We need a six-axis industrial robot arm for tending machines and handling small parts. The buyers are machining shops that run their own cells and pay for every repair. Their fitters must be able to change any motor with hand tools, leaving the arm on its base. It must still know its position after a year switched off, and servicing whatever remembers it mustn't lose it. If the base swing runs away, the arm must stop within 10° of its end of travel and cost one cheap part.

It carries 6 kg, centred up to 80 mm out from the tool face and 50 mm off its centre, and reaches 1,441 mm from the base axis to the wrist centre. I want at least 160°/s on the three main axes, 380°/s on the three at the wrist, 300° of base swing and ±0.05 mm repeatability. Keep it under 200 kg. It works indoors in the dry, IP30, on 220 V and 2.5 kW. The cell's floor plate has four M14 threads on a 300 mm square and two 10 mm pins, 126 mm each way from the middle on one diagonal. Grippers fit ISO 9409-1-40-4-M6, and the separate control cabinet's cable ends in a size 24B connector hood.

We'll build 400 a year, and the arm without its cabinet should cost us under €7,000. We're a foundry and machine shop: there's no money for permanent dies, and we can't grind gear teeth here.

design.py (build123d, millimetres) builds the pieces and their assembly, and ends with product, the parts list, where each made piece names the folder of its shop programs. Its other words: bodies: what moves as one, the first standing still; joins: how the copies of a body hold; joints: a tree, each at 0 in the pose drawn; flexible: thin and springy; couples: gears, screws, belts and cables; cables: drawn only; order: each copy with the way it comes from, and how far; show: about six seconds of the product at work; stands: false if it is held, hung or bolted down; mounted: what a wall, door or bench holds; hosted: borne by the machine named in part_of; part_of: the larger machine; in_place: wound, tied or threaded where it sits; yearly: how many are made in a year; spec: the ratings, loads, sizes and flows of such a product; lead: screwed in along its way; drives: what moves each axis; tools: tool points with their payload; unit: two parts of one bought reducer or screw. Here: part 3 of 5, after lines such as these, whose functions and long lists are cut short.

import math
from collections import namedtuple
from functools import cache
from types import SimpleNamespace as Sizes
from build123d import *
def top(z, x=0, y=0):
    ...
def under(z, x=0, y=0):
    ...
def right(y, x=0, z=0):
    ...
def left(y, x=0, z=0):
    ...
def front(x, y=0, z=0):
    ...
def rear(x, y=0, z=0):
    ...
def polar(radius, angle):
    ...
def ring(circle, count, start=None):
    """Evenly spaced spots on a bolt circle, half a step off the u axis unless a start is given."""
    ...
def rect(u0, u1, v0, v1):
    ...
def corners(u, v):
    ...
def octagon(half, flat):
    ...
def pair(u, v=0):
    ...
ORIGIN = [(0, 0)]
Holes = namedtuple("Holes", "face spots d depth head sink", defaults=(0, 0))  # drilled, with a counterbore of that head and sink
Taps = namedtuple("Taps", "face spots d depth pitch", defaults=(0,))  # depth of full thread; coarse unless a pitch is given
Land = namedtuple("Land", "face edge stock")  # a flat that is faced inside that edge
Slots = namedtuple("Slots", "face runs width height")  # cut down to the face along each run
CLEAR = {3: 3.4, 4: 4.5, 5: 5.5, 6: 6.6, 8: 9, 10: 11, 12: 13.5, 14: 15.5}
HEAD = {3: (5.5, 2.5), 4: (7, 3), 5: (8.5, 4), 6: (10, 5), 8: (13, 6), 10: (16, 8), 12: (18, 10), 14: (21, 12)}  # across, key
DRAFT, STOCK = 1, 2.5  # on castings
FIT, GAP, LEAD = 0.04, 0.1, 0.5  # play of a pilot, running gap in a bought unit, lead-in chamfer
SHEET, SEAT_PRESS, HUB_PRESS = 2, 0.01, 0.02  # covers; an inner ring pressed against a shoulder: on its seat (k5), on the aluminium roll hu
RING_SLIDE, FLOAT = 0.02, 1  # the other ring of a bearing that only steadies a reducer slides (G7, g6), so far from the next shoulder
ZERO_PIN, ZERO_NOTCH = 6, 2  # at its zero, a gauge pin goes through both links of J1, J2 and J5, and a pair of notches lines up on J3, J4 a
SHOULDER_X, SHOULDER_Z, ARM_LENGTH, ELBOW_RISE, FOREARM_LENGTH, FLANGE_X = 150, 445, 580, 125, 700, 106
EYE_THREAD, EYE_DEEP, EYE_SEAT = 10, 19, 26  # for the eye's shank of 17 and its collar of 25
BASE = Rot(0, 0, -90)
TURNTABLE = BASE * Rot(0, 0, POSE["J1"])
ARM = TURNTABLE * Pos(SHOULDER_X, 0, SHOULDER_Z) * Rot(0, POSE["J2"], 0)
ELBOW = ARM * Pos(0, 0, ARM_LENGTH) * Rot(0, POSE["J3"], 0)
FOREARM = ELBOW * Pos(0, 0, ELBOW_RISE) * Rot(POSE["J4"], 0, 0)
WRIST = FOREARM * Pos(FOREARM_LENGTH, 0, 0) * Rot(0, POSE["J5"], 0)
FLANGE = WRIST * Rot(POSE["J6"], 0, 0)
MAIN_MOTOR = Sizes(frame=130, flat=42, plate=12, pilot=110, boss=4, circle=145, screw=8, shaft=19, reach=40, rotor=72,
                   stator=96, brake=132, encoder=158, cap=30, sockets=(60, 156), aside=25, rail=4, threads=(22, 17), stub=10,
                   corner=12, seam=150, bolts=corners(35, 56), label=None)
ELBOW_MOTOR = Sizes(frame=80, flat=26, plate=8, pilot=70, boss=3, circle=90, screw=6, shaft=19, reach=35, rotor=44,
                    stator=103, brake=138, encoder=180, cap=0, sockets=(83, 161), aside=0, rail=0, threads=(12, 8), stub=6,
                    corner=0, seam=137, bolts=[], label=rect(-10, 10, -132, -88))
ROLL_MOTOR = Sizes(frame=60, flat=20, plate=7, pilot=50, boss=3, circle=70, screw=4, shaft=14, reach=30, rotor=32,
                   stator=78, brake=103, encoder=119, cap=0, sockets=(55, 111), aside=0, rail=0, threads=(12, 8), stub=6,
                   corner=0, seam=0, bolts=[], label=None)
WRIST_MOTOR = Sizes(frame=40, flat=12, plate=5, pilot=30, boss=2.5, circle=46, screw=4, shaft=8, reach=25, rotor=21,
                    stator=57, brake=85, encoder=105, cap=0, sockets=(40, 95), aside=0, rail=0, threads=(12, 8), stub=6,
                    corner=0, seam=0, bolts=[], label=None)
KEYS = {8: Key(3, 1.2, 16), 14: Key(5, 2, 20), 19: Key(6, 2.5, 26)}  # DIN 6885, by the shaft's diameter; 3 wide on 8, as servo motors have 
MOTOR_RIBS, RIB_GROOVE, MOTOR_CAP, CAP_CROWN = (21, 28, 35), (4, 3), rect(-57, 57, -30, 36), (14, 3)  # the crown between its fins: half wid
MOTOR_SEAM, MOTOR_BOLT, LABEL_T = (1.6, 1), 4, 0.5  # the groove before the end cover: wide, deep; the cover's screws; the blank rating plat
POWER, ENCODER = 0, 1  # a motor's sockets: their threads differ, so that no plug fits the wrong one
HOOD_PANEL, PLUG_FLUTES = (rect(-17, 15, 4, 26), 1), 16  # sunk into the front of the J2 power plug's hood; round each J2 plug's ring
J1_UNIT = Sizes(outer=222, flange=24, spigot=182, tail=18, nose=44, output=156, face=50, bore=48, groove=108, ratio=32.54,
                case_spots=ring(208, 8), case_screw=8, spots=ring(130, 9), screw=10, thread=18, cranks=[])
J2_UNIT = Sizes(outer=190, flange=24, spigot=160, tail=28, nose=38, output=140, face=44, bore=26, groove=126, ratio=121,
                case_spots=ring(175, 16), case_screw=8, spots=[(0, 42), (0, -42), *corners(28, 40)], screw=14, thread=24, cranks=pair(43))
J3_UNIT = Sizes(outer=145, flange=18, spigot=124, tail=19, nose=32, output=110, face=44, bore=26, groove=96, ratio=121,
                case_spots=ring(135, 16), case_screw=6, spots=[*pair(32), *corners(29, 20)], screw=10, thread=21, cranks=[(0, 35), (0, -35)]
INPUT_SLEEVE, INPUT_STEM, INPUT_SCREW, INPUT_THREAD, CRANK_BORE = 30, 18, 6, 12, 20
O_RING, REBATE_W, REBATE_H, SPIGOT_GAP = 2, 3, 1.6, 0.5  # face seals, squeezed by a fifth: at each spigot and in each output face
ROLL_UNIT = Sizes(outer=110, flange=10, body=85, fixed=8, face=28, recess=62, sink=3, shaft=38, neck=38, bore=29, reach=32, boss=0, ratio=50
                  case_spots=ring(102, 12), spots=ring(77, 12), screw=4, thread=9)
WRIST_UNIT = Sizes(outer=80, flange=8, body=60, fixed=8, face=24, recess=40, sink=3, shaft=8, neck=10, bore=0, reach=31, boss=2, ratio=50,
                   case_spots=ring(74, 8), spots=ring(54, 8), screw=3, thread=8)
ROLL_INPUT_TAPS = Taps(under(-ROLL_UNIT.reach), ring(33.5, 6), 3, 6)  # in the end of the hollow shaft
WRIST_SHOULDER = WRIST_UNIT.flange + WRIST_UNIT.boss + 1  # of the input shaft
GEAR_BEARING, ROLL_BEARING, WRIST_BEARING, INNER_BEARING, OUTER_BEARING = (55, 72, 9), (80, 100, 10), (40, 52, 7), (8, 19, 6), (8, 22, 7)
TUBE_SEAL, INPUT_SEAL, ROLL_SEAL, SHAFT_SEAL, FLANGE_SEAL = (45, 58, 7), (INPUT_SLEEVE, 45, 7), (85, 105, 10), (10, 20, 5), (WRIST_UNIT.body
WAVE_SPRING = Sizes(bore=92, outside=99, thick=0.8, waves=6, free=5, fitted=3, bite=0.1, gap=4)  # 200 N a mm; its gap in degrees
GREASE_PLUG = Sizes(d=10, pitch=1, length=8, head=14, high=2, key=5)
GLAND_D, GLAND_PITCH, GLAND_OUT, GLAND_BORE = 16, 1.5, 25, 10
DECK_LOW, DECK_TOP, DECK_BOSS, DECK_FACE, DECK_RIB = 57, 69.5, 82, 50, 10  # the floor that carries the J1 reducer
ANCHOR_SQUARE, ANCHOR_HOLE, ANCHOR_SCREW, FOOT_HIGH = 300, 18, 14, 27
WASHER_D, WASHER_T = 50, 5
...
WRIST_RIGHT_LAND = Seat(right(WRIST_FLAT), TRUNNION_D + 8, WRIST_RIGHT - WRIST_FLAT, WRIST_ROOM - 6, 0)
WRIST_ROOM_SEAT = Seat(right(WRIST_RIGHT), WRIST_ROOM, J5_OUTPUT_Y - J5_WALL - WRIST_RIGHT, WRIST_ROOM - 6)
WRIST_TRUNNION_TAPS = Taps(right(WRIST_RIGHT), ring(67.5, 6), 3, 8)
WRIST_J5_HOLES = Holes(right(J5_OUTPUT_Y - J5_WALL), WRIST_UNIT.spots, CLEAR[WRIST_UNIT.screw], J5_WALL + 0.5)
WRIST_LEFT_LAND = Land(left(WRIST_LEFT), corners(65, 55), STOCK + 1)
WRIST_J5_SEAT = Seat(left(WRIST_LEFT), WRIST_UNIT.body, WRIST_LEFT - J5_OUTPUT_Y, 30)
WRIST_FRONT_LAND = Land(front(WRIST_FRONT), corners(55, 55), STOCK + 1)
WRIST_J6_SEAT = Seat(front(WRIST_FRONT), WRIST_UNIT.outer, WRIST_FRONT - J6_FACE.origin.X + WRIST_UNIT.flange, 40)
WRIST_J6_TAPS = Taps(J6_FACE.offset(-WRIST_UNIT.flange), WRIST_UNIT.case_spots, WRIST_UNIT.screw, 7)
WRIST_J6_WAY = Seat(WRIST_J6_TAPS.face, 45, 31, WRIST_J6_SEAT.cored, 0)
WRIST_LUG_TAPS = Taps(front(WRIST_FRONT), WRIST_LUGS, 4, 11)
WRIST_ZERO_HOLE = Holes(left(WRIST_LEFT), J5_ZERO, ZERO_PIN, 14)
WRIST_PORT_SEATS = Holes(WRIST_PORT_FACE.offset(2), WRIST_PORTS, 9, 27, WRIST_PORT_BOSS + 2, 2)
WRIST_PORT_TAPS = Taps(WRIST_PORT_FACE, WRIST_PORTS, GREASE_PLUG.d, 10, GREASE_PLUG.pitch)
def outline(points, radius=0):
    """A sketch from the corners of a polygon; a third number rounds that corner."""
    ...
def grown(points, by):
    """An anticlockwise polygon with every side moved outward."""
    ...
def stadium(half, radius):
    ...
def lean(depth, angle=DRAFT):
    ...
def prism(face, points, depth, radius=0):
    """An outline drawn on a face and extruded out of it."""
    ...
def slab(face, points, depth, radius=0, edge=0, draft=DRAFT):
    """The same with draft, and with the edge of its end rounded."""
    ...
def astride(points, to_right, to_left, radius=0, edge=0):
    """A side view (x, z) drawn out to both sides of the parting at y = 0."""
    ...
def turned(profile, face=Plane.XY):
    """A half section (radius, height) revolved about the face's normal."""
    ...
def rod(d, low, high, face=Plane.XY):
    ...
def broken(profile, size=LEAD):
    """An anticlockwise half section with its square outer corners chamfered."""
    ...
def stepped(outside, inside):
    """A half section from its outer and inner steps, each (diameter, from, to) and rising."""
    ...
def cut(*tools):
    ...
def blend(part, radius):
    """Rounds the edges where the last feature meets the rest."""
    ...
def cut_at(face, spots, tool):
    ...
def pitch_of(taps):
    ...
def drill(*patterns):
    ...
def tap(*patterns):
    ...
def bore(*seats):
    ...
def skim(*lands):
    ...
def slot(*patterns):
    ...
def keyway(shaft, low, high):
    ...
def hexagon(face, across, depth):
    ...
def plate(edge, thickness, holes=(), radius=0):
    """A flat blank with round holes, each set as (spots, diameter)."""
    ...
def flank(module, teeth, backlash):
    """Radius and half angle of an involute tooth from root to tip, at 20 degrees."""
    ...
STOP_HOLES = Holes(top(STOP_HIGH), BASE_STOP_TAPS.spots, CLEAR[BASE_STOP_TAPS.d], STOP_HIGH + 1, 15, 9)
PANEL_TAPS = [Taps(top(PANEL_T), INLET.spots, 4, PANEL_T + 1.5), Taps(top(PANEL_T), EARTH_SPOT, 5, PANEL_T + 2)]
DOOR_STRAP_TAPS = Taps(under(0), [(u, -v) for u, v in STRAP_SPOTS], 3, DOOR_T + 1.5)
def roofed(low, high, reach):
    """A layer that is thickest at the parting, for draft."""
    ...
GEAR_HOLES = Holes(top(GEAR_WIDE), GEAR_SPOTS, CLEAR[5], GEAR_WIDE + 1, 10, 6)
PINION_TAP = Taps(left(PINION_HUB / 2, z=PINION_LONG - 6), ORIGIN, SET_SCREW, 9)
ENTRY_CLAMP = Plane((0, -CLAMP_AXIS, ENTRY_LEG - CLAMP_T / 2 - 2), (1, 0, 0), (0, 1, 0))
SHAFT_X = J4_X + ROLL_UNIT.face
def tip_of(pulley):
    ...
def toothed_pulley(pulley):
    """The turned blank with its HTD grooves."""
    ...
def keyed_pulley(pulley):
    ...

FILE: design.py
def make_wrist_pulley():
    return keyed_pulley(WRIST_PULLEY)


def make_j5_pulley():
    return keyed_pulley(J5_PULLEY)


def make_roll_motor_pulley():
    return keyed_pulley(ROLL_MOTOR_PULLEY)


ROLL_PULLEY_HOLES = Holes(top(PULLEY_LONG + ROLL_INPUT_PULLEY.web), ROLL_INPUT_TAPS.spots, CLEAR[ROLL_INPUT_TAPS.d], ROLL_INPUT_PULLEY.web)


def make_roll_input_pulley():
    """A cup, screwed to the end of the hollow shaft. It has no outer flange, so the belt slides on; the motor's pulley guides it."""
    with BuildPart() as part:
        add(toothed_pulley(ROLL_INPUT_PULLEY))
        drill(ROLL_PULLEY_HOLES)
    return part.part


def rim_section(pulley):
    """Chamfered on the side of the belt."""
    bore_r, r = pulley.spigot / 2, tip_of(pulley) / 2 + PULLEY_LIP
    return [(bore_r + 0.3, 0), (r - 0.5, 0), (r, 0.5), (r, PULLEY_RIM), (bore_r, PULLEY_RIM), (bore_r, 0.3)]


def make_wrist_pulley_rim():
    with BuildPart() as part:
        revolve(Plane.XZ * outline(rim_section(WRIST_PULLEY)), Axis.Z)
    return part.part


def make_j5_pulley_rim():
    with BuildPart() as part:
        revolve(Plane.XZ * outline(rim_section(J5_PULLEY)), Axis.Z)
    return part.part


def make_roll_pulley_rim():
    with BuildPart() as part:
        revolve(Plane.XZ * outline(rim_section(ROLL_MOTOR_PULLEY)), Axis.Z)
    return part.part


# ================================================================ forearm

@cache
def forearm_form():
    with BuildPart() as neck:
        add(turned(NECK, front(0)))
        add(roofed(HUB_FACE - STOCK - lean(NOSE_R), 340, 80).moved(Rot(0, 90, 0)), mode=Mode.INTERSECT)
        for way, side in ((1, right), (-1, left)):
            for z in (-1, 1):
                scallop = [(way * x, z * v) for x, v in rect(NECK_PLATE + 1.5, 340, NECK_RIB - 1, 110)]
                cut(slab(side(way * 80), scallop, 80 - NECK_RIB, 4))
                blend(neck, 2.5)
        add(turned(NECK_CORE, front(0)))
    with BuildPart() as part:
        add(neck.part)
        add(astride([(u + COVER_MIDDLE, v, r) for u, v, r in stadium(COVER_HALF, FORK_R)], FORK_Y + STOCK, FORK_Y + STOCK))
        blend(part, 3)
        long, half, out = ZERO_MARK
        add(slab(right(-NOSE_R + 3, HUB_FACE + 0.5 + long / 2), corners(long / 2, half), out - NOSE_R + 3, draft=5))
    return part.part


@cache
def forearm_hollows():
    """The motor room with its windows and the bore of the neck; the gap of the fork."""
    with BuildPart() as room:
        add(prism(front(280), FOREARM_ROOM, 330))
        add(prism(right(60), FOREARM_ROOM_SIDE, 120), mode=Mode.INTERSECT)
        add(turned([(0, HUB_FACE - 8), (NECK_BORE / 2, HUB_FACE - 8), (NECK_BORE / 2, HUB_FACE + 10), *NECK_ROOM, (45, 268), (43, 285), (40, 320), (0, 320)], front(0)))
        behind, ahead, half = WINDOW
        add(prism(J6_MOTOR_FACE.offset(-12), rect(behind, ahead, -half, half), 18, 4))
        add(prism(J5_MOTOR_FACE.offset(-12), rect(-ahead, -behind, -half, half), 18, 4))
    with BuildPart() as gap:
        add(prism(right(LEFT_CHEEK), CROTCH, LEFT_CHEEK - RIGHT_CHEEK))
        fillet([edge for edge in gap.edges() if edge.center().X < 620 and abs(edge.center().Z) < 70 and edge.bounding_box().size.Y < 1], 4)
        add(rod(FOREARM_J5_WAY.cored, 0, FORK_Y + 6, left(0, FOREARM_LENGTH)))
        add(rod(FOREARM_HOLDER_SEAT.cored, 0, FORK_Y + 6, right(0, FOREARM_LENGTH)))
    return room.part, gap.part


def make_forearm():
    with BuildPart() as part:
        room, gap = forearm_hollows()
        add(forearm_form())
        cut(gap)
        fillet([edge for edge in part.edges(Select.NEW) if abs(edge.center().Y) < LEFT_CHEEK + 1], FORK_EDGE)
        cut(room)
        skim(FOREARM_ROOT_LAND, *FOREARM_LANDS)
        slot(*FOREARM_SCREW_SEATS, FOREARM_J4_NOTCH)
        bore(FOREARM_ROOT_SEAT, FOREARM_J5_SEAT, FOREARM_J5_WAY, FOREARM_HOLDER_RELIEF, FOREARM_HOLDER_SEAT)
        drill(FOREARM_ROOT_HOLES, FOREARM_GRIP_HOLES, FOREARM_ZERO_HOLE)
        tap(FOREARM_J5_TAPS, FOREARM_HOLDER_TAPS, *FOREARM_COVER_TAPS, *FOREARM_PLATE_TAPS)
    return part.part


COVER_SOLE = Land(under(0), corners(COVER_HALF + 70, 70), STOCK)
DOME_DRAFT = math.degrees(math.atan((DOME_FOOT - DOME_CROWN) / (COVER_HIGH - COVER_PLATE)))


@cache
def cover_form():
    with BuildPart() as part:
        add(slab(top(-STOCK), stadium(COVER_HALF, COVER_R + 0.3), STOCK + COVER_PLATE, edge=2.5, draft=2))
        add(slab(top(COVER_PLATE), stadium(COVER_HALF, DOME_FOOT), COVER_HIGH - COVER_PLATE, edge=5, draft=DOME_DRAFT))
        fillet([edge for edge in part.edges().filter_by_position(Axis.Z, COVER_PLATE - GAP, COVER_PLATE + GAP) if edge.bounding_box().size.Y < 2 * DOME_FOOT + 1 and abs(edge.center().Y) < DOME_FOOT + 1], 3)
        with Locations(*COVER_SPOTS):
            add(turned([(0, -STOCK), (COVER_EAR, -STOCK), (COVER_EAR - lean(STOCK + COVER_PLATE, 2), COVER_PLATE, 1.5), (0, COVER_PLATE)]))
    return part.part


@cache
def cover_hollow():
    inside = DOME_FOOT - 4
    with BuildPart() as part:
        add(slab(top(-STOCK), stadium(COVER_HALF, inside + lean(STOCK + COVER_PLATE, 2)), STOCK + COVER_PLATE, draft=2))
        add(slab(top(COVER_PLATE), stadium(COVER_HALF, inside), COVER_HIGH - COVER_WALL - COVER_PLATE, edge=3, draft=DOME_DRAFT))
    return part.part


def make_forearm_cover():
    with BuildPart() as part:
        add(cover_form())
        cut(cover_hollow())
        skim(COVER_SOLE)
        drill(COVER_HOLES)
    return part.part


# The support of the wrist in the right cheek is drawn along z, outward from the wrist's right face
SUPPORT = right(WRIST_RIGHT)
BEARING_Z = TRUNNION_END - WRIST_BEARING[2]
SPACER = (OUTER_BEARING[0] + GAP, 11, 4)  # bore, outside, length
INNER_BEARING_Z, OUTER_BEARING_Z = WRIST_RIGHT + MITRE.back + SPACER[2], TRUNNION_END - OUTER_BEARING[2]
COLLAR_Z = INNER_BEARING_Z + INNER_BEARING[2]
SHAFT_SEAL_Z = COLLAR_Z + FLOAT
TRUNNION = broken(stepped([(WRIST_ROOM - FIT, -3, 0), (TRUNNION_D, 0, TRUNNION_PLATE), (RETAINER_D, TRUNNION_PLATE, BEARING_Z), (WRIST_BEARING[0] + SEAT_PRESS, BEARING_Z, TRUNNION_END)],
                          [(MITRE.hub + 3, -3, 3), (INNER_BEARING[1] + RING_SLIDE, 3, SHAFT_SEAL_Z), (SHAFT_SEAL[1], SHAFT_SEAL_Z, OUTER_BEARING_Z),
                           (OUTER_BEARING[1] + RING_SLIDE, OUTER_BEARING_Z, TRUNNION_END)]), 0.3)
TRUNNION_HOLES = Holes(top(TRUNNION_PLATE), WRIST_TRUNNION_TAPS.spots, CLEAR[3], TRUNNION_PLATE + 0.5)
TRUNNION_TAPS = Taps(top(TRUNNION_END), ring(30, 3), 3, 7.5)
HOLDER_Z = WRIST_RIGHT - FOREARM_HOLDER_SEAT.face.origin.Y
HOLDER_FLOOR = TRUNNION_END + FLOAT
HOLDER = broken(stepped([(HOLDER_PILOT - FIT, HOLDER_Z - 5, HOLDER_Z), (HOLDER_D, HOLDER_Z, HOLDER_Z + HOLDER_PLATE), (62, HOLDER_Z + HOLDER_PLATE, HOLDER_FLOOR + 2)],
                        [(WRIST_BEARING[1] + RING_SLIDE, HOLDER_Z - 5, HOLDER_FLOOR), (48, HOLDER_FLOOR, HOLDER_FLOOR + 2)]))

HOLDER_HOLES = Holes(top(HOLDER_Z + HOLDER_PLATE), FOREARM_HOLDER_TAPS.spots, CLEAR[3], HOLDER_PLATE + 0.5)
SHAFT_LOW, SHAFT_HIGH = (WRIST_RIGHT - y for y in CROSS_SHAFT)
CROSS_END, CROSS_SEAT = OUTER_BEARING[0] - 0.02, OUTER_BEARING[0] + SEAT_PRESS / 2
CROSS = broken(stepped([(CROSS_END, SHAFT_LOW, INNER_BEARING_Z - 2), (CROSS_SEAT, INNER_BEARING_Z, COLLAR_Z), (SHAFT_SEAL[0], COLLAR_Z, OUTER_BEARING_Z),
                        (CROSS_SEAT, OUTER_BEARING_Z, TRUNNION_END), (CROSS_END, TRUNNION_END + 2, SHAFT_HIGH)], [(0, SHAFT_LOW, SHAFT_HIGH)]), 0.4)
CROSS_KEY, CROSS_KEY_Z = KEYS[MITRE.bore]._replace(long=12), (-6, 35.5)
CROSS_KEYSEATS = Slots(front(MITRE.bore / 2 + CROSS_KEY.out - CROSS_KEY.wide), [[(0, z + way * (CROSS_KEY.long - CROSS_KEY.wide) / 2) for way in (-1, 1)] for z in CROSS_KEY_Z], CROSS_KEY.wide, 2)
RETAINER_BORE = 18
SHAFT_SPACER = broken(rect(SPACER[0] / 2, SPACER[1] / 2, 0, SPACER[2]), 0.2)
MITRE_SPACER_LONG = J6_FACE.origin.X - WRIST_SHOULDER - MITRE.back
MITRE_SPACER = broken(rect(SPACER[0] / 2, 8, 0, MITRE_SPACER_LONG), 0.2)


def make_trunnion():
    """The outer bearing is clamped in it and locates the cross shaft, the inner one floats, and the lip seal between them keeps the grease off the belt."""
    with BuildPart() as part:
        revolve(Plane.XZ * outline(TRUNNION), Axis.Z)
        drill(TRUNNION_HOLES)
        tap(TRUNNION_TAPS)
    return part.part


def make_bearing_holder():
    with BuildPart() as part:
        revolve(Plane.XZ * outline(HOLDER), Axis.Z)
        drill(HOLDER_HOLES)
    return part.part


def make_bearing_retainer():
    with BuildPart() as part:
        add(rod(RETAINER_D, 0, RETAINER_T))
        Hole(RETAINER_BORE / 2)
        with Locations(*TRUNNION_TAPS.spots):
            Hole(CLEAR[3] / 2)
    return part.part


def make_cross_shaft():
    with BuildPart() as part:
        revolve(Plane.XZ * outline(CROSS), Axis.Z)
        slot(CROSS_KEYSEATS)
    return part.part


def make_shaft_spacer():
    """The pulley stops on one. The other is lapped at assembly to set the mounting distance of the mitre gear within 0.05."""
    with BuildPart() as part:
        revolve(Plane.XZ * outline(SHAFT_SPACER), Axis.Z)
    return part.part


def make_mitre_spacer():
    """Sets the other mitre gear in the same way, from the shoulder of the reducer's input shaft."""
    with BuildPart() as part:
        revolve(Plane.XZ * outline(MITRE_SPACER), Axis.Z)
        cut(keyway(MITRE.bore, 0, MITRE_SPACER_LONG))
    return part.part


# ================================================================ wrist

@cache
def wrist_form():
    with BuildPart() as part:
        add(turned(WRIST_BARREL, left(0)))
        add([slab(top(0), WRIST_EAR, WRIST_EAR_HALF, 2), slab(under(0), [(x, -y) for x, y in WRIST_EAR], WRIST_EAR_HALF, 2)])
        add(roofed(WRIST_RIGHT - STOCK - 0.5, WRIST_LEFT + STOCK + 0.5, 70).moved(left(0).location), mode=Mode.INTERSECT)
        add(turned(WRIST_NOSE, front(0)))
        with Locations(WRIST_PORT_SEATS.face), Locations(*WRIST_PORTS):
            add(turned([(0, -18), (WRIST_PORT_BOSS / 2 + lean(18, 2), -18), (WRIST_PORT_BOSS / 2, 0), (0, 0)]))
        for y, z in WRIST_LUGS:
            up = math.copysign(1, z)
            lug = [(y - LUG_R - 1, up * 25), (y + LUG_R + 1, up * 25), (y + LUG_R, z + up * LUG_R, LUG_R - 0.5), (y - LUG_R, z + up * LUG_R, LUG_R - 0.5)]
            add(prism(front(LUG_START), lug, WRIST_FRONT + STOCK + 1 - LUG_START))
        add(roofed(-60, WRIST_FRONT + STOCK + 0.5, 70).moved(front(0).location), mode=Mode.INTERSECT)
    return part.part


@cache
def wrist_hollow():
    room, way = WRIST_ROOM_SEAT.cored / 2, WRIST_J5_SEAT.cored / 2
    floor = J5_OUTPUT_Y - J5_WALL - STOCK
    with BuildPart() as part:
        add(turned([(0, WRIST_RIGHT - 6), (room, WRIST_RIGHT - 6), (room, floor), (way, floor), (way, WRIST_LEFT + 6), (0, WRIST_LEFT + 6)], left(0)))
        add(turned(rect(0, WRIST_J6_SEAT.cored / 2, 0, WRIST_FRONT + 6), front(0)))
    return part.part


def make_wrist_body():
    with BuildPart() as part:
        add(wrist_form())
        cut(wrist_hollow())
        skim(WRIST_FLAT_LAND, WRIST_LEFT_LAND, WRIST_FRONT_LAND)
        bore(WRIST_RIGHT_LAND, WRIST_ROOM_SEAT, WRIST_J5_SEAT, WRIST_J6_SEAT, WRIST_J6_WAY)
        drill(WRIST_J5_HOLES, WRIST_ZERO_HOLE, WRIST_PORT_SEATS)
        tap(WRIST_TRUNNION_TAPS, WRIST_J6_TAPS, WRIST_LUG_TAPS, WRIST_PORT_TAPS)
    return part.part


HOUSING_LONG = HOUSING_END - WRIST_FRONT
HOUSING_SEAL_Z = HOUSING_LONG - FLANGE_SEAL[2]
HOUSING_BORE = [(WRIST_UNIT.outer + 1, 0, 3), (WRIST_UNIT.body, 3, 7), (WRIST_UNIT.body + 3, 7, HOUSING_SEAL_Z), (FLANGE_SEAL[1], HOUSING_SEAL_Z, HOUSING_LONG)]
HOUSING_BLANK = broken(stepped([(108, 0, HOUSING_LUG), (2 * WRIST_R, HOUSING_LUG, HOUSING_LONG)], HOUSING_BORE))
HOUSING_HOLES = Holes(top(HOUSING_LONG), WRIST_LUGS, CLEAR[4], HOUSING_LONG + 1, 8, HOUSING_LONG - HOUSING_LUG)
HOUSING_PORT_SEATS = [Holes(side(way * WRIST_R, z=HOUSING_PORT_X - WRIST_FRONT), ORIGIN, 4.2, 4, 10.5, 3) for side, way in ((rear, -1), (front, 1))]  # grease for the seal
HOUSING_PORTS = [Taps(seat.face.offset(-seat.sink), ORIGIN, 5, 12.5) for seat in HOUSING_PORT_SEATS]
HOUSING_RING_TAPS = Taps(top(HOUSING_LONG), ring(83, 12), 3, 5.5)


def housing_edge():
    """The outline of the J6 housing with its four lugs."""
    with BuildSketch() as sketch:
        Circle(WRIST_R)
        with Locations(*WRIST_LUGS):
            Circle(LUG_R)
        fillet([corner for corner in sketch.vertices() if abs(corner.Y) > 20 and abs(math.hypot(corner.X, corner.Y) - WRIST_R) < GAP], 5.5)
    return sketch.sketch


def make_j6_housing():
    with BuildPart() as part:
        revolve(Plane.XZ * outline(HOUSING_BLANK), Axis.Z)
        extrude(housing_edge(), amount=HOUSING_LONG, mode=Mode.INTERSECT)
        drill(HOUSING_HOLES, *HOUSING_PORT_SEATS)
        tap(*HOUSING_PORTS, HOUSING_RING_TAPS)
    return part.part


def make_seal_ring():
    """Holds the flange seal in, and has the fixed zero notch of J6."""
    with BuildPart() as part:
        add(rod(2 * WRIST_R, 0, SEAL_RING_T))
        Hole(SEAL_RING_BORE / 2)
        with Locations(*HOUSING_RING_TAPS.spots):
            Hole(CLEAR[HOUSING_RING_TAPS.d] / 2)
        slot(Slots(top(0), [((-CARRIER_D / 2 - 1, 0), (-WRIST_R - 1, 0))], ZERO_NOTCH, SEAL_RING_T))
    return part.part


CARRIER_TOP, TOOL_LONG = TOOL_X - CARRIER_X, FLANGE_X - TOOL_X
CARRIER = broken(stepped([(WRIST_UNIT.recess - FIT, -2.5, 0), (CARRIER_D, 0, CARRIER_T - 2), (CARRIER_CROWN, CARRIER_T, CARRIER_T), (CARRIER_BOSS, CARRIER_T, CARRIER_TOP)],
                         [(0, -2.5, CARRIER_TOP - 2.5), (TOOL_PILOT, CARRIER_TOP - 2.5, CARRIER_TOP)]))
CARRIER_HOLES = Holes(top(CARRIER_T), WRIST_UNIT.spots, CLEAR[WRIST_UNIT.screw], CARRIER_T + 0.5)
CARRIER_TAPS = Taps(top(CARRIER_TOP - 2.5), ring(16, 4), 4, CARRIER_TOP + 1.5)
CARRIER_DOWEL = Holes(top(CARRIER_TOP), [(0, -TOOL_DOWEL_R)], TOOL_DOWEL[0], 7)
CARRIER_NOTCH = Slots(top(2), [((0.5 - CARRIER_D / 2, 0), (-2 - CARRIER_D / 2, 0))], ZERO_NOTCH, 4)
TOOL = broken(stepped([(TOOL_PILOT - FIT, -2, 0), (TOOL_COLLAR[0], 0, TOOL_COLLAR[1]), (TOOL_SPIGOT, TOOL_COLLAR[1] + 1, TOOL_LONG - 1), (TOOL_SPIGOT - 2, TOOL_LONG, TOOL_LONG)],
                      [(0, -2, TOOL_LONG - TOOL_SINK), (TOOL_RECESS + 2 * TOOL_NICKEL, TOOL_LONG - TOOL_SINK, TOOL_LONG)]))
TOOL_HOLES = Holes(top(TOOL_LONG - TOOL_SINK), CARRIER_TAPS.spots, CLEAR[CARRIER_TAPS.d], TOOL_LONG - TOOL_SINK + 2.5, 8, 4.5)
TOOL_TAPS = Taps(top(TOOL_LONG), ring(TOOL_CIRCLE, 4), TOOL_SCREW, 10)
TOOL_PIN = Holes(top(TOOL_LONG), [(0, TOOL_CIRCLE / 2)], TOOL_SCREW + 2 * TOOL_NICKEL, 8)
DOWEL_DEEP = TOOL_DOWEL[1] - CARRIER_DOWEL.depth + 1
TOOL_DOWEL_SLOT = Slots(under(DOWEL_DEEP), [[(0, TOOL_DOWEL_R + v) for v, _ in pair(DOWEL_TRAVEL / 2)]], TOOL_DOWEL[0] + FIT, DOWEL_DEEP)


def make_flange_carrier():
    with BuildPart() as part:
        revolve(Plane.XZ * outline(CARRIER), Axis.Z)
        slot(CARRIER_NOTCH)
        drill(CARRIER_HOLES, CARRIER_DOWEL)
        tap(CARRIER_TAPS)
    return part.part


def make_tool_flange():
    with BuildPart() as part:
        revolve(Plane.XZ * outline(TOOL), Axis.Z)
        slot(TOOL_DOWEL_SLOT)
        drill(TOOL_HOLES, TOOL_PIN)
        tap(TOOL_TAPS)
    return part.part


# ================================================================ bought parts

@cache
def screw(standard, d, length):
    """Socket screws: ISO4762 cap head, ISO10644 the same with a captive washer, ISO7380 button head, ISO4026 set screw."""
    across, key = HEAD[d]
    tip, rim = min(0.12 * d, 0.6), across / 2
    cap = [(rim, 0), (rim, 0.9 * d), (rim - 0.09 * d, d), (0, d)]
    heads = {"ISO4762": [(d / 2, 0), *cap],
             "ISO10644": [(d / 2, -SLOT_WASHER_T), (SLOT_WASHER_D / 2, -SLOT_WASHER_T), (SLOT_WASHER_D / 2, 0), *cap],
             "ISO7380": [(d / 2, 0), (0.95 * d, 0), (0.95 * d, 0.1 * d), (0.75 * d, 0.38 * d, d / 2), (0.42 * d, 0.55 * d), (0, 0.55 * d)],
             "ISO4026": [(d / 2, 0), (0, 0)]}
    head = heads[standard]
    with BuildPart() as part:
        revolve(Plane.XZ * outline([(0, -length), (d / 2 - tip, -length), (d / 2, tip - length), *head]), Axis.Z)
        cut(hexagon(under(head[-1][1]), key if standard in ("ISO4762", "ISO10644") else d / 2, 0.55 * d if standard != "ISO7380" else 0.3 * d))
    return part.part


def thread(taps, male=False):
    """The threads of a bought part, as the product lists them."""
    return [{"male": male, "d": taps.d, "pitch": pitch_of(taps), "from": list(taps.face.from_local_coords((u, v, 0))),
             "to": list(taps.face.from_local_coords((u, v, -taps.depth)))} for u, v in taps.spots]


def motor_section(motor):
    """Square with its corners cut back for the screws."""
    half, flat = motor.frame / 2, motor.flat
    quarter = [(half, flat, 1.5), (flat, flat, 3), (flat, half, 1.5)]
    return [(u * math.cos(turn) - v * math.sin(turn), u * math.sin(turn) + v * math.cos(turn), r)
            for turn in (k * math.pi / 2 for k in range(4)) for u, v, r in quarter]


def socket_of(motor, which):
    """The face that a plug screws down on; the power socket also feeds the brake."""
    return Plane((motor.aside, motor.frame / 2 + motor.rail, -motor.sockets[which]), (1, 0, 0), (0, 1, 0))


def socket_thread(motor, which):
    return Taps(socket_of(motor, which).offset(motor.stub), ORIGIN, motor.threads[which], motor.stub, 1)


def motor_block(motor, start, end, socket=None):
    """A length of the motor's housing, with its ribs and socket."""
    half = motor.frame / 2
    with BuildPart() as part:
        add(prism(top(-end), motor_section(motor), end - start))
        if start < motor.seam < end:
            wide, deep = MOTOR_SEAM
            extrude(top(-motor.seam) * (outline(corners(half + 1, half + 1)) - outline(grown(motor_section(motor), -deep))), amount=wide / 2, both=True, mode=Mode.SUBTRACT)
        if motor.rail:
            tail, ribs = max(end, motor.sockets[1] + 16) if socket else end, min(end, motor.seam)
            add(prism(top(-tail), rect(motor.aside - 16, motor.aside + 16, half - 24, half + motor.rail), tail - start))
            grooves = [(way * half, side * v) for way in (-1, 1) for side in (-1, 1) for v in MOTOR_RIBS]
            cut_at(top(-ribs), grooves, prism(top(0), corners(RIB_GROOVE[1], RIB_GROOVE[0] / 2), ribs - start))
        if motor.label and -start > motor.label[0][1] and -end < motor.label[2][1]:
            add(prism(rear(-half), [(u, min(-start, max(-end, v))) for u, v in motor.label], LABEL_T))
        if socket is not None:
            add(rod(motor.threads[socket], 0, motor.stub, socket_of(motor, socket)))
    return part.part


def motor_stator(motor):
    half = motor.frame / 2
    edge, radius = (octagon(half, half - motor.corner), 3) if motor.corner else (corners(half, half), motor.frame / 10)
    with BuildPart() as part:
        add(motor_block(motor, motor.plate, motor.stator, POWER))
        add(plate(edge, motor.plate, [(ring(motor.circle, 4), CLEAR[motor.screw])], radius).moved(Pos(0, 0, -motor.plate)))
        add(turned(broken(rect(0, (motor.pilot - FIT) / 2, 0, motor.boss))))
        cut(rod(motor.shaft + GAP, -motor.plate - 1, motor.boss), rod(motor.rotor + 1, -motor.stator, -motor.plate))
    return part.part


def motor_brake(motor):
    with BuildPart() as part:
        add(motor_block(motor, motor.stator, motor.brake))
        cut(rod(motor.shaft + GAP, -motor.brake, -motor.stator))
    return part.part


def motor_encoder(motor):
    with BuildPart() as part:
        add(motor_block(motor, motor.brake, motor.encoder, ENCODER))
        if motor.cap:
            end = top(-motor.encoder - motor.cap)
            add(prism(end, MOTOR_CAP, motor.cap, 8))
            cut_at(end, [(0, v) for v in (-20, -13, 19, 26)], prism(top(0), corners(motor.frame / 2, RIB_GROOVE[0] / 2), 10))
            (wide, high), middle = CAP_CROWN, (MOTOR_CAP[0][1] + MOTOR_CAP[2][1]) / 2
            with BuildSketch(front(0, middle, end.origin.Z)):
                with BuildLine():
                    ThreePointArc((-wide, 0), (0, -high), (wide, 0))
                    Line((wide, 0), (-wide, 0))
                make_face()
            extrude(amount=MOTOR_CAP[1][0], both=True)
        for u, v in motor.bolts:
            if abs(u - motor.aside) > 16 or v < 0:
                add(screw("ISO4762", MOTOR_BOLT, 2).moved(under(-motor.encoder, u, v).location))
        cut(rod(motor.shaft + GAP, -motor.brake - 11, -motor.brake))
    return part.part


def shaft_tap(motor):
    return Taps(top(motor.reach), ORIGIN, INPUT_SCREW, INPUT_THREAD + 3)


def fitted_key(shaft, low):
    key = KEYS[shaft]
    return prism(top(low), rect(0, shaft / 2 + key.out, -key.wide / 2, key.wide / 2), key.long)


def motor_rotor(motor):
    """Each shaft has a key, the large ones also a tapped end."""
    with BuildPart() as part:
        add(turned(broken(rect(0, motor.shaft / 2, -motor.brake - 10, motor.reach))))
        add(rod(motor.rotor, GAP - motor.stator, -GAP - motor.plate))
        add(fitted_key(motor.shaft, motor.reach - 2 - KEYS[motor.shaft].long))
        if motor.shaft == MAIN_MOTOR.shaft:
            tap(shaft_tap(motor))
    return part.part


def plug_thread(plug):
    return Taps(under(0), ORIGIN, plug.motor.threads[plug.socket], plug.motor.stub + 2, 1)


def motor_plug(plug):
    r, neck = plug.d / 2, plug.nut / 2 - 5 * (plug.nut > plug.d)
    bend, outlet = plug.high - neck - 1, front(0, z=plug.high)
    with BuildPart() as part:
        if plug.nut > plug.d:
            rings = [(plug.d, 0, plug.hood + 12), (plug.d + 3, plug.hood + 12, plug.hood + 17), (plug.d - 2, plug.hood + 17, bend - 19), (plug.d + 5, bend - 19, bend - 9), (2 * neck + 2, bend - 9, bend)]
            add(turned(broken(stepped(rings, [(0, 0, bend)]), 1)))
            add(turned(broken(rect(0, plug.d / 2 + 1, bend - 25, bend - 22))))
            cut_at(top(bend - 19), ring(plug.d + 6, PLUG_FLUTES), rod(3, 0, 10))
            with BuildSketch(top(bend)):
                Circle(neck)
            revolve(axis=Axis((neck + 1, 0, bend), (0, 1, 0)), revolution_arc=90)
            nut = plug.reach - 24
            add(turned(broken(rect(0, neck + 1, neck + 1, nut + 3), 1), outlet))
            add(hexagon(outlet.offset(nut), plug.nut - 3, 14))
            add(turned([(0, nut), (plug.nut / 2 - 2, nut), (plug.nut / 2 - 2, plug.reach, 8), (0, plug.reach)], outlet))
        else:
            add(turned([(0, 0), (r, 0), (r, plug.high + neck + 1, 3), (0, plug.high + neck + 1)]))
            if plug.reach:
                add(turned(broken(rect(0, neck, 0, plug.reach), 1), outlet))
        if plug.hood:
            foot, crown = 26, 20
            loft([top(0) * outline(rect(-foot, foot, -24, 24), 4), top(plug.hood) * outline(rect(-crown, crown, -24, 18), 4)], ruled=True)
            side = Plane((-foot, 0, 0), (0, -1, 0), (-plug.hood, 0, foot - crown))
            cut(prism(side.offset(-HOOD_PANEL[1]), HOOD_PANEL[0], HOOD_PANEL[1] + 1, 2))
        cut(rod(plug_thread(plug).d, 0, plug_thread(plug).depth))
    return part.part


def output_taps(unit):
    return Taps(top(unit.face), unit.spots, unit.screw, unit.thread)


def race_of(unit):
    return unit.output + 8, 10 - unit.tail, unit.nose - 10


def cycloid_case(unit):
    race, low, high = race_of(unit)
    rebate = REBATE_H - SPIGOT_GAP - unit.tail
    with BuildPart() as part:
        revolve(Plane.XZ * outline(broken(stepped(
            [(unit.spigot - 2 * REBATE_W, -unit.tail, rebate), (unit.spigot - FIT, rebate, 0), (unit.outer, 0, unit.flange), (unit.spigot, unit.flange, unit.nose)],
            [(unit.output + GAP, -unit.tail, low - GAP), (race + GAP, low - GAP, high + GAP), (unit.output + GAP, high + GAP, unit.nose)]), 0.4)), Axis.Z)
        cut_at(top(0), unit.case_spots, rod(CLEAR[unit.case_screw], 0, unit.flange))
    return part.part


def cycloid_output(unit):
    """Grease passes through it along the cranks."""
    race, low, high = race_of(unit)
    with BuildPart() as part:
        revolve(Plane.XZ * outline(broken(stepped([(unit.output - FIT, -unit.tail, low), (race, low, high), (unit.output - FIT, high, unit.face)],
                                                  [(unit.bore, -unit.tail, unit.face)]))), Axis.Z)
        if unit.cranks:
            cut_at(top(-unit.tail), unit.cranks, rod(CRANK_BORE, 0, unit.tail + unit.face))
        else:
            cut(rod(GEAR_PILOT + GAP, -unit.tail, J1_SLEEVE + GAP))
            cut_at(top(-unit.tail), ring(SUMP_D, 3), rod(SUMP_WIDE - 2, 0, unit.tail + unit.face))
        cut(turned(rect(unit.groove / 2 - 0.4, unit.groove / 2 + O_RING + 0.4, unit.face - REBATE_H, unit.face)))
        tap(output_taps(unit))
    return part.part


J1_SLEEVE, J1_INPUT_FLANGE, J1_INPUT_Z = 20, (86, 6), J1_FACE.origin.Z - GEAR_Z
J1_INPUT_TAPS = Taps(under(J1_INPUT_Z), GEAR_SPOTS, 5, J1_INPUT_FLANGE[1])


def j1_input():
    """The hollow input of the J1 reducer, with a flange for the centre gear."""
    flange, thick = J1_INPUT_FLANGE
    with BuildPart() as part:
        revolve(Plane.XZ * outline(broken(stepped([(GEAR_PILOT - FIT, J1_INPUT_Z - 3, J1_INPUT_Z), (flange, J1_INPUT_Z, J1_INPUT_Z + thick), (GEAR_PILOT, J1_INPUT_Z + thick, J1_SLEEVE)],
                                                  [(J1_UNIT.bore, J1_INPUT_Z - 3, J1_SLEEVE)]))), Axis.Z)
        tap(J1_INPUT_TAPS)
    return part.part


def input_gear(motor, unit, span, bolt):
    """Sits on the motor's shaft and reaches through the reducer to its spur gears."""
    start, sleeve, end = motor.boss + 1, motor.reach + 3, span + unit.face - 12
    with BuildPart() as part:
        revolve(Plane.XZ * outline(broken(stepped(
            [(INPUT_SLEEVE, start, sleeve), (INPUT_STEM, sleeve, end - 20), (unit.bore - 2, end - 20, end)],
            [(motor.shaft, start, motor.reach), (CLEAR[INPUT_SCREW], motor.reach, motor.reach + bolt - INPUT_THREAD), (11, motor.reach + bolt - INPUT_THREAD, end)]))), Axis.Z)
        cut(keyway(motor.shaft, start, motor.reach))
    return part.part


def wave_bore(unit):
    """Inside of a strain-wave unit's case: the wave generator's room, then the race of the output bearing."""
    return unit.body - 16, unit.body - 8


def wave_case(unit):
    neck, race = wave_bore(unit)
    boss = [(unit.shaft + 16, -unit.flange - unit.boss, -unit.flange)] * bool(unit.boss)
    with BuildPart() as part:
        revolve(Plane.XZ * outline(broken(stepped(
            [*boss, (unit.outer - FIT, -unit.flange, 0), (unit.body - FIT, 0, unit.fixed)],
            [(unit.neck + GAP, -unit.flange - unit.boss, -2 - GAP), (race + GAP, -2 - GAP, 4 + GAP), (neck + GAP, 4 + GAP, unit.fixed)]), 0.4)), Axis.Z)
        cut_at(under(0), unit.case_spots, rod(CLEAR[unit.screw], 0, unit.flange))
    return part.part


def wave_output(unit):
    neck, race = wave_bore(unit)
    floor = unit.face - unit.sink
    with BuildPart() as part:
        revolve(Plane.XZ * outline(broken(stepped(
            [(race, -2, 4), (neck, 4, unit.fixed + GAP), (unit.body - FIT, unit.fixed + GAP, unit.face)],
            [(neck - 2 + GAP, -2, unit.fixed + GAP), (unit.bore, unit.fixed + GAP, floor), (unit.recess, floor, unit.face)]), 0.4)), Axis.Z)
        tap(output_taps(unit))
    return part.part


def wave_input(unit):
    """A hollow shaft has tapped holes in its end, a solid one a shoulder and a key."""
    shaft = [(unit.shaft, -unit.reach, -2)] if unit.bore else [(unit.shaft, -unit.reach, -WRIST_SHOULDER), (unit.neck, -WRIST_SHOULDER, -2)]
    with BuildPart() as part:
        revolve(Plane.XZ * outline(broken(stepped([*shaft, (wave_bore(unit)[0] - 2, -2, unit.fixed)], [(unit.bore, -unit.reach, unit.fixed)]), 0.2)), Axis.Z)
        if unit.bore:
            tap(ROLL_INPUT_TAPS)
        else:
            add(fitted_key(unit.shaft, -WRIST_SHOULDER - 1 - KEYS[unit.shaft].long))
    return part.part


def washer(size):
    inside, outside, thick = size
    return turned(rect(inside / 2, outside / 2, 0, thick))


def dowel(size):
    d, long = size
    return turned(broken(rect(0, d / 2, 0, long), d / 10))


def cross_key():
    return prism(top(0), [(v, u, r) for u, v, r in stadium((CROSS_KEY.long - CROSS_KEY.wide) / 2, CROSS_KEY.wide / 2)], CROSS_KEY.wide)


def bearing_ring(size, outer):
    """Without balls, cage and seals"""
    inside, outside, wide = size
    between = inside + 0.32 * (outside - inside)
    return turned(broken(rect(between / 2, outside / 2, 0, wide), 0.3) if outer else rect(inside / 2, between / 2, 0, wide))


def thin_ring(size, outer):
    inside, outside, wide = size
    ridge = (inside + 0.6 * (outside - inside), wide / 4, 3 * wide / 4)
    with BuildPart() as part:
        add(bearing_ring(size, outer))
        add(turned(rect(inside / 2 + 1, ridge[0] / 2, *ridge[1:])), mode=Mode.SUBTRACT if outer else Mode.ADD)
    return part.part


def wave_spring():
    """One turn with a gap, drawn as fitted and a little into its two seats."""
    spring, count = WAVE_SPRING, 8 * WAVE_SPRING.waves
    swing = (spring.fitted - spring.thick) / 2 + spring.bite
    with BuildPart() as part:
        sections = []
        for angle in (spring.gap / 2 + (360 - spring.gap) * k / count for k in range(count + 1)):
            low = (spring.fitted - spring.thick) / 2 + swing * math.sin(math.radians(spring.waves * angle))
            sections.append(Plane.XZ.rotated((0, 0, angle)) * outline(rect(spring.bore / 2, spring.outside / 2, low, low + spring.thick)))
        loft(sections)
    return part.part


def lip_seal(size):
    """Its open side is at z = 0; drawn as fitted, without the oversize of its rim and lip"""
    r, out, wide = size[0] / 2, size[1] / 2, size[2]
    return turned([(r + 1.5, 0), (r + 2.5, 0), (r + 2.5, wide - 2), (out - 1.5, wide - 2), (out - 1.5, 0), (out, 0), (out, wide), (r + 1, wide), (r, 2.5), (r, 1.5)])


O_RINGS = {"Tube O-ring": TUBE_D, "Motor O-ring": MAIN_MOTOR.pilot, "J1 O-ring": J1_UNIT.spigot, "J1 face O-ring": J1_UNIT.groove,
           **{name: size for axis, unit in (("J2", J2_UNIT), ("J3", J3_UNIT))
              for name, size in ((f"{axis} O-ring", unit.spigot - 2 * REBATE_W), (f"{axis} face O-ring", unit.groove))}}


def o_ring(name):
    with BuildPart() as part:
        Torus((O_RINGS[name] + O_RING) / 2, O_RING / 2)
    return part.part


def belt(one, other, span):
    """On the tips of its pulleys, from the origin along x; without its teeth"""
    wrap = 90 + math.degrees(math.asin((tip_of(other) - tip_of(one)) / 2 / span))
    with BuildPart() as part:
        with BuildSketch(top((PULLEY_FACE - BELT_WIDE) / 2 + PULLEY_HUB + PULLEY_RIM)):
            for out, mode in ((BELT_T, Mode.ADD), (0, Mode.SUBTRACT)):
                near = [Vector(polar(tip_of(one) / 2 + out, angle)) for angle in (wrap, 180, -wrap)]
                far = [Vector(polar(tip_of(other) / 2 + out, angle)) + Vector(span, 0) for angle in (-wrap, 0, wrap)]
                add(Face(Wire([Edge.make_three_point_arc(*near), Edge.make_line(near[-1], far[0]), Edge.make_three_point_arc(*far), Edge.make_line(far[-1], near[0])])), mode=mode)
        extrude(amount=BELT_WIDE)
    return part.part


MITRE_TAP = Taps(front(MITRE.hub / 2, z=MITRE.screw_z), ORIGIN, SET_SCREW, (MITRE.hub - MITRE.bore) / 2 + 2)


def mitre_gear(hand):
    """Spiral teeth, right-handed (1) or left-handed (-1). The apex of its cones is the origin, its hub lies toward +z."""
    pitch = MITRE.module * MITRE.teeth / 2
    toe = 1 - MITRE.face / (pitch * math.sqrt(2))
    root = 1.25 * MITRE.module / math.sqrt(2)
    side = flank(MITRE.module, MITRE.teeth * math.sqrt(2), MITRE.backlash)
    heel = Plane((0, 0, 2 * pitch), (1, 0, -1), (1, 0, 1))
    flanks = [[heel.from_local_coords(polar(r, way * a)) for r, a in [(side[0][0] - 0.6, side[0][1]), *side]] for way in (-1, 1)]
    with BuildPart() as tooth:
        sections = []
        for share in (toe + (1 - toe) * k / 3 for k in range(4)):
            turn = hand * math.degrees(math.tan(math.radians(MITRE.spiral)) * math.sqrt(2) * math.log(share))
            one, other = [[(p * share).rotate(Axis.Z, turn) for p in points] for points in flanks]
            sections.append(Face(Wire([Edge.make_spline(one), Edge.make_line(one[-1], other[-1]), Edge.make_spline(other[::-1]), Edge.make_line(other[0], one[0])])))
        loft(sections)
    with BuildPart() as part:
        big, small = [((pitch - root) * share, (pitch + root) * share) for share in (1.02, toe - 0.02)]
        revolve(Plane.XZ * outline([(MITRE.bore / 2, small[1]), small, big, (MITRE.hub / 2, MITRE.back - MITRE.hub_long), (MITRE.hub / 2, MITRE.back), (MITRE.bore / 2, MITRE.back)]), Axis.Z)
        with PolarLocations(0, MITRE.teeth):
            add(tooth.part)
        cut(keyway(MITRE.bore, 0, MITRE.back), rod(SET_SCREW, -MITRE_TAP.depth, 0, MITRE_TAP.face))
    return part.part


PLUG_THREAD = Taps(top(0), ORIGIN, GREASE_PLUG.d, GREASE_PLUG.length, GREASE_PLUG.pitch)


def grease_plug():
    with BuildPart() as part:
        add(turned(broken(stepped([(GREASE_PLUG.d, -GREASE_PLUG.length, 0), (GREASE_PLUG.head, 0, GREASE_PLUG.high)], [(0, -GREASE_PLUG.length, GREASE_PLUG.high)]))))
        cut(hexagon(under(GREASE_PLUG.high), GREASE_PLUG.key, 5))
    return part.part

def gland():
    with BuildPart() as part:
        add(turned([(0, -8), (GLAND_D / 2, -8), (GLAND_D / 2, 0), (7.6, 0), (7.6, 5.5), (10.6, 5.5), (10.6, 19), (7.6, GLAND_OUT), (0, GLAND_OUT)]))
        add(hexagon(top(0), 19, 3.5))
        Hole(GLAND_BORE / 2)
    return part.part


def grommet():
    low, high = -GROMMET.thick, ENTRY_T + GROMMET.thick
    return turned(broken(stepped([(GROMMET.lip, low, 0), (GROMMET.hole, 0, ENTRY_T), (GROMMET.lip, ENTRY_T, high)], [(GROMMET.bore, low, high)])))


def inlet():
    """Takes the hood of the cable from the controller; its insert reaches through the panel, and a frame behind it grips the harness."""
    (long, wide), (back, thick) = INLET.window, INLET.grip
    with BuildPart() as part:
        add(plate(corners(INLET.long / 2, INLET.wide / 2), INLET.plate, [(INLET.spots, CLEAR[4])], 3))
        extrude(outline(corners(long + 4, INLET.wide / 2), 4), amount=INLET.high)
        extrude(top(INLET.high) * outline(corners(long, wide), 2), amount=-12, mode=Mode.SUBTRACT)
        extrude(outline(corners(long - 1, wide - 1), 3), amount=-INLET.inside)
        add(prism(under(-INLET.inside), corners(long - 1, 8), back + thick - INLET.inside))
        cut(prism(under(-INLET.inside), corners(long - 3, 8), back - INLET.inside))
        for d, lane, *_ in HARNESS.values():
            cut(rod(d, back, back + thick, under(0, -lane)))
    return part.part


def tube_bush():
    """Lines a mouth of the cable tube with a rounded edge."""
    inside, outside = BUSH_BORE / 2, TUBE_BORE / 2
    return turned([(inside, -BUSH_LONG, 1), (outside - LEAD, -BUSH_LONG), (outside, LEAD - BUSH_LONG), (outside, 0), (TUBE_D / 2 - 1, 0), (TUBE_D / 2 - 1, BUSH_LIP), (inside, BUSH_LIP, 4)])


def harness_grip():
    """Its halves are drawn as one"""
    return plate(corners(*GRIP_HALF), GRIP_T, [(TURNTABLE_GRIP_TAPS.spots, CLEAR[TURNTABLE_GRIP_TAPS.d]), *[([(x, y)], d) for d, _, x, y in HARNESS.values()]], 6)


LEAD_GRIP_TAPS = Taps(under(0), LEAD_GRIP.spots, 4, 9)


def lead_grip():
    """Its halves are drawn as one"""
    with BuildPart() as part:
        extrude(outline(corners(*LEAD_GRIP.half), 2), amount=LEAD_GRIP.high)
        cut_at(front(0), LEAD_GRIP.leads, rod(LEAD_GRIP.lead, -LEAD_GRIP.half[0], LEAD_GRIP.half[0]))
        tap(LEAD_GRIP_TAPS)
    return part.part


def cell_pad():
    """Lines the strap's crown and tabs; the cells squeeze it by a third."""
    end, low = CELL_LENGTH / 2 + PAD_SET, STRAP_HIGH - STRAP_TAB[1]
    half = [(end, STRAP_HIGH, STRAP_T), (end, low), (end - PAD_T, low), (end - PAD_T, STRAP_HIGH - PAD_T)]
    with BuildPart() as part:
        extrude(Plane.YZ * outline(half + [(-p[0], *p[1:]) for p in half[::-1]]), amount=STRAP_TAB[0], both=True)
    return part.part


def earth_lug():
    """A crimped ring terminal; its barrel lies along x."""
    with BuildPart() as part:
        add(plate(rect(-5, 10, -5, 5), LUG_T, [(ORIGIN, 5.3)], 4.9))
        add(rod(4.5, 8, LUG_REACH, front(0, z=2.5)))
    return part.part


BLOCK_TAPS = Taps(under(0), BLOCK.spots, 4, 10)


def plug_block(which):
    with BuildPart() as part:
        extrude(outline(corners(BLOCK.long / 2, BLOCK.wide[which] / 2), 2), amount=BLOCK.high)
        tap(BLOCK_TAPS)
    return part.part


# ================================================================ where everything sits

def on(frame, face, u=0, v=0, w=0, turn=0):
    return frame * face.location * Pos(u, v, w) * Rot(0, 0, turn)


def over(frame, pattern, w=0):
    return [on(frame, pattern.face, u, v, w) for u, v in pattern.spots]


def floor_of(seat):
    return seat.face.offset(-seat.depth)


FLIP, OVER = Rot(0, 180, 0), Rot(180, 0, 0)
J1_CASE, J1_CARRIER = on(TURNTABLE, J1_FACE), on(BASE, J1_FACE)
J2_CASE, J2_OUTPUT = on(TURNTABLE, J2_FACE), on(ARM, right(J2_FACE.origin.Y))
J3_CASE, J3_OUTPUT = on(ELBOW, J3_FACE), on(ARM, J3_FACE, v=ARM_LENGTH)
J4_CASE, J4_OUTPUT = on(ELBOW, ROLL_AXIS, w=J4_X), on(FOREARM, front(J4_X))
J5_CASE, J5_OUTPUT = on(FOREARM, right(J5_FACE.origin.Y, FOREARM_LENGTH)), on(WRIST, right(J5_FACE.origin.Y))
J6_CASE, J6_OUTPUT = on(WRIST, J6_FACE), on(FLANGE, J6_FACE)
J4_PLATE, J5_PLATE, J6_PLATE = on(ELBOW, J4_MOTOR_FACE), on(FOREARM, J5_MOTOR_FACE), on(FOREARM, J6_MOTOR_FACE)
J1_MOTOR = on(TURNTABLE, J1_MOTOR_FACE) * OVER * Rot(0, 0, -90)
J2_MOTOR = on(TURNTABLE, J2_MOTOR_FACE) * FLIP
J3_MOTOR = on(ELBOW, J3_MOTOR_FACE) * FLIP * Rot(0, 0, 90)
J4_MOTOR, J5_MOTOR, J6_MOTOR = J4_PLATE, J5_PLATE * Rot(0, 0, -90), J6_PLATE * Rot(0, 0, 90)
J1_ROTOR = J1_MOTOR * Rot(0, 0, 90)
J2_SPAN, J3_SPAN, J2_BOLT, J3_BOLT = J2_MOTOR_FACE.origin.Y - J2_FACE.origin.Y, J3_MOTOR_FACE.origin.Y - J3_FACE.origin.Y, 65, 35
CENTRE_GEAR, PINION = on(TURNTABLE, top(GEAR_Z)), on(TURNTABLE, top(PINION_Z, J1_MOTOR_FACE.origin.X))
ANCHORS = over(BASE, BASE_ANCHOR_HOLES, -BASE_ANCHOR_HOLES.sink)
PANEL, DOOR, HOOD = on(BASE, PANEL_FACE), on(BASE, DOOR_FACE), on(TURNTABLE, top(HOOD_Z))
EARTHS = [PANEL * Pos(*EARTH_SPOT[0]) * FLIP, over(BASE, BASE_EARTH_TAP)[0] * Rot(0, 0, 180)]
STOP, TONGUE_SLOPE = on(BASE, STOP_FACE), math.degrees(math.atan((TONGUE_ROOT - TONGUE_TIP) / 2 / TONGUE_LONG))
BUFFERS = [STOP * Pos(STOP_HALF[0], side * TONGUE_ROOT / 2, STOP_HIGH - STOP_BUFFER[1] / 2) * Rot(0, 0, -side * TONGUE_SLOPE) * Pos(BUFFER_AT, 0) * Rot(-90 * side, 0, 0) for side in (-1, 1)]
BUSHES = [on(BASE, top(TUBE_TOP)), on(BASE, under(DECK_FACE - TUBE_PLATE))]
WARNINGS = [on(TURNTABLE, left(LEG_LEFT, 125, 335)), on(ELBOW, left(LOBE_Y - 0.5, 50, 110))]  # under the J2 motor and above the J3 motor
BOARD = DOOR * Pos(0, BOARD_V, DOOR_T - BOARD_LIFT) * FLIP
CAP = on(ELBOW, REAR_FACE)
BRACKET = on(CAP, ENTRY_FACE)
BLOCKS = [CAP * Pos(x, y, SHEET) for x, y in BLOCK.places]
LEAD_GRIPS = [on(FOREARM, FOREARM_GRIP_FACE), on(ELBOW, TWIST_GRIP_FACE), on(CAP, MOTOR_GRIP_FACE)]
CLAMPS = [on(TURNTABLE, JUNCTION_CLAMP), on(BRACKET, ENTRY_CLAMP)]
GUIDES = [on(ARM, COVER_FACE, v=v) * FLIP for v in ARM_GUIDES]
SHAFT, HUB = on(FOREARM, front(SHAFT_X)), on(FOREARM, front(0))
WRIST_SUPPORT, FORK_SUPPORT = on(WRIST, SUPPORT), on(FOREARM, SUPPORT, FOREARM_LENGTH)
CROSS_AXIS = WRIST_SUPPORT * Rot(0, 0, 180 / MITRE.teeth)
MITRES = [on(WRIST, front(0)), CROSS_AXIS * Pos(0, 0, WRIST_RIGHT)]
HOUSING, TOOL_FLANGE = on(WRIST, front(WRIST_FRONT)), on(FLANGE, front(TOOL_X))
ROLL_OFFSET, WRIST_OFFSET = ROLL_UNIT.flange + 1, PLATE_T + 1  # from the face of the unit or motor to its pulley's hub
ROLL_PULLEYS = [J4_MOTOR * Pos(0, 0, ROLL_OFFSET), J4_CASE * OVER * Pos(0, 0, ROLL_OFFSET)]
WRIST_PULLEYS = [J5_MOTOR * Pos(0, 0, WRIST_OFFSET), J6_MOTOR * Pos(0, 0, WRIST_OFFSET), CROSS_AXIS * Pos(0, 0, TRUNNION_END + SPACER[2])]
J5_INPUT_PULLEY = J5_CASE * OVER * Pos(0, 0, WRIST_SHOULDER)
RIM = Pos(0, 0, PULLEY_LONG - PULLEY_RIM)
CROSS_KEYS = [on(CROSS_AXIS, CROSS_KEYSEATS.face, v=z) for z in CROSS_KEY_Z]
J1_PLUGS = [on(J1_MOTOR, socket_of(MAIN_MOTOR, k), turn=turn) for k, turn in ((POWER, 145), (ENCODER, -125))]
J2_PLUGS = [on(J2_MOTOR, socket_of(MAIN_MOTOR, k), turn=180) for k in (POWER, ENCODER)]
J3_PLUGS, J4_PLUGS, J5_PLUGS, J6_PLUGS = [[on(frame, socket_of(motor, k), turn=turn) for k in (POWER, ENCODER)] for frame, motor, turn in (
    (J3_MOTOR, ELBOW_MOTOR, -90), (J4_MOTOR, ROLL_MOTOR, -90), (J5_MOTOR, WRIST_MOTOR, 0), (J6_MOTOR, WRIST_MOTOR, 0))]
PORTS = [*over(TURNTABLE, TURNTABLE_PORT_TAPS), *over(TURNTABLE, TURNTABLE_VENT_TAP), *over(ARM, ARM_PORT_TAPS[0]), *over(ARM, ARM_PORT_TAPS[1]),
         *over(BASE, BASE_OUTLET_TAP), *over(WRIST, WRIST_PORT_TAPS)]
GLANDS = over(TURNTABLE, TURNTABLE_GLAND_TAPS) + over(CAP, CAP_GLAND_TAPS)

Screws = namedtuple("Screws", "body standard d length places finish", defaults=("blackened steel",))
CAP_HEAD, WASHER_HEAD, BUTTON, GRUB, ORANGE = "ISO4762", "ISO10644", "ISO7380", "ISO4026", "#f0531f paint"


def screws(body, frame, taps, grip, length, standard=CAP_HEAD, finish="blackened steel"):
    """A screw in each tapped hole, its head so far above the tapped face."""
    return Screws(body, standard, taps.d, length, over(frame, taps, grip), finish)


def through(body, frame, holes, d, length, standard=CAP_HEAD, finish="blackened steel"):
    """A screw in each clearance hole, its head on the floor of the counterbore."""
    return Screws(body, standard, d, length, over(frame, holes, -holes.sink), finish)


def grub(body, frame, taps, shaft, length):
    """A set screw whose tip bears on the shaft, so far from its axis."""
    return screws(body, frame, taps, shaft + length - math.hypot(taps.face.origin.X, taps.face.origin.Y), length, GRUB)


def on_key(body, frame, taps, shaft, length):
    return grub(body, frame, taps, shaft / 2 + KEYS[shaft].out, length)


def on_clamps(body, frames, spots, grip):
    return Screws(body, BUTTON, CLAMP_FOOT_TAPS.d, 8, [on(frame, under(-grip), u) for frame in frames for u, _ in spots], ORANGE if grip == SHEET else "blackened steel")


def on_caps(body, frames):
    return Screws(body, CAP_HEAD, CLAMP_CAP_TAPS.d, 25, [place for frame in frames for place in over(frame, CLAMP_CAP_TAPS, CLAMP_CAP)])


# The earth screws have serrated washers, all others go in with medium thread locker. Where screws pass a face that holds grease (the J2 and J3 outputs, the
# input gears, both sides and the front of the wrist body), that face and their heads get flange sealant. Neither is drawn
SCREWS = {
    "Anchor screw": Screws("base", CAP_HEAD, ANCHOR_SCREW, ANCHOR_LONG, [place * Pos(0, 0, WASHER_T) for place in ANCHORS]),
    "Stop screw": through("base", STOP, STOP_HOLES, BASE_STOP_TAPS.d, 20),
    "J1 carrier screw": through("base", BASE, BASE_CARRIER_HOLES, J1_UNIT.screw, 30),
    "Tube screw": screws("base", BASE, BASE_TUBE_TAPS, TUBE_PLATE, 12),
    "Panel screw": screws("base", BASE, BASE_PANEL_TAPS, PANEL_T, 12),
    "Inlet screw": screws("base", PANEL, PANEL_TAPS[0], INLET.plate, 10),
    "Earth screw": Screws("base", CAP_HEAD, BASE_EARTH_TAP.d, 8, [place * Pos(0, 0, LUG_T + LOCK_WASHER[2]) for place in EARTHS], "zinc steel"),
    "Door screw": screws("base", BASE, BASE_DOOR_TAPS, DOOR_T, 10, BUTTON),
    "Strap screw": screws("base", DOOR, DOOR_STRAP_TAPS, STRAP_T, 4, BUTTON),
    "Board screw": Screws("base", CAP_HEAD, 3, 8, [BOARD * Pos(u, v, BOARD_T) for u, v in BOARD_SPOTS]),
    "J1 case screw": screws("turntable", TURNTABLE, TURNTABLE_J1_TAPS, J1_UNIT.flange, 40),
    "Stop dog": screws("turntable", TURNTABLE, TURNTABLE_DOG_TAPS, 0, 16, finish=ORANGE),
    "Harness grip screw": screws("turntable", TURNTABLE, TURNTABLE_GRIP_TAPS, GRIP_T, 20),
    "Centre gear screw": through("J1 input", CENTRE_GEAR, GEAR_HOLES, J1_INPUT_TAPS.d, 16),
    "Pinion set screw": grub("J1 rotor", PINION, PINION_TAP, MAIN_MOTOR.shaft / 2, 6),
    "Pinion end screw": screws("J1 rotor", J1_ROTOR, shaft_tap(MAIN_MOTOR), END_WASHER[2], 12, BUTTON),
    "J1 motor screw": screws("turntable", TURNTABLE, TURNTABLE_J1_MOTOR_TAPS, MAIN_MOTOR.plate, 25),
    "Hood screw": screws("turntable", TURNTABLE, TURNTABLE_HOOD_TAPS, HOOD_PLATE, 10, finish=ORANGE),
    "Hatch screw": screws("turntable", TURNTABLE, TURNTABLE_HATCH_TAPS, SHEET, 10, BUTTON, ORANGE),
    "Ledge screw": screws("turntable", TURNTABLE, TURNTABLE_BLANK_TAPS._replace(spots=TURNTABLE_BLANK_TAPS.spots[:2]), 0, 8, finish=ORANGE),
    "Blanking screw": screws("turntable", TURNTABLE, TURNTABLE_BLANK_TAPS._replace(spots=TURNTABLE_BLANK_TAPS.spots[2:]), 0, 8, BUTTON, ORANGE),
    "Eye blanking screw": Screws("turntable", GRUB, EYE_THREAD, 12, over(TURNTABLE, TURNTABLE_EYE_TAP, -1) + over(TURNTABLE, TURNTABLE_SLING_TAP, -1), ORANGE),
    "Junction cover screw": screws("turntable", TURNTABLE, TURNTABLE_JUNCTION_TAPS, SHEET, 10, BUTTON, ORANGE),
    "Junction clamp screw": on_clamps("turntable", CLAMPS[:1], CLAMP_SPOTS, SHEET),
    "Junction cap screw": on_caps("turntable", CLAMPS[:1]),
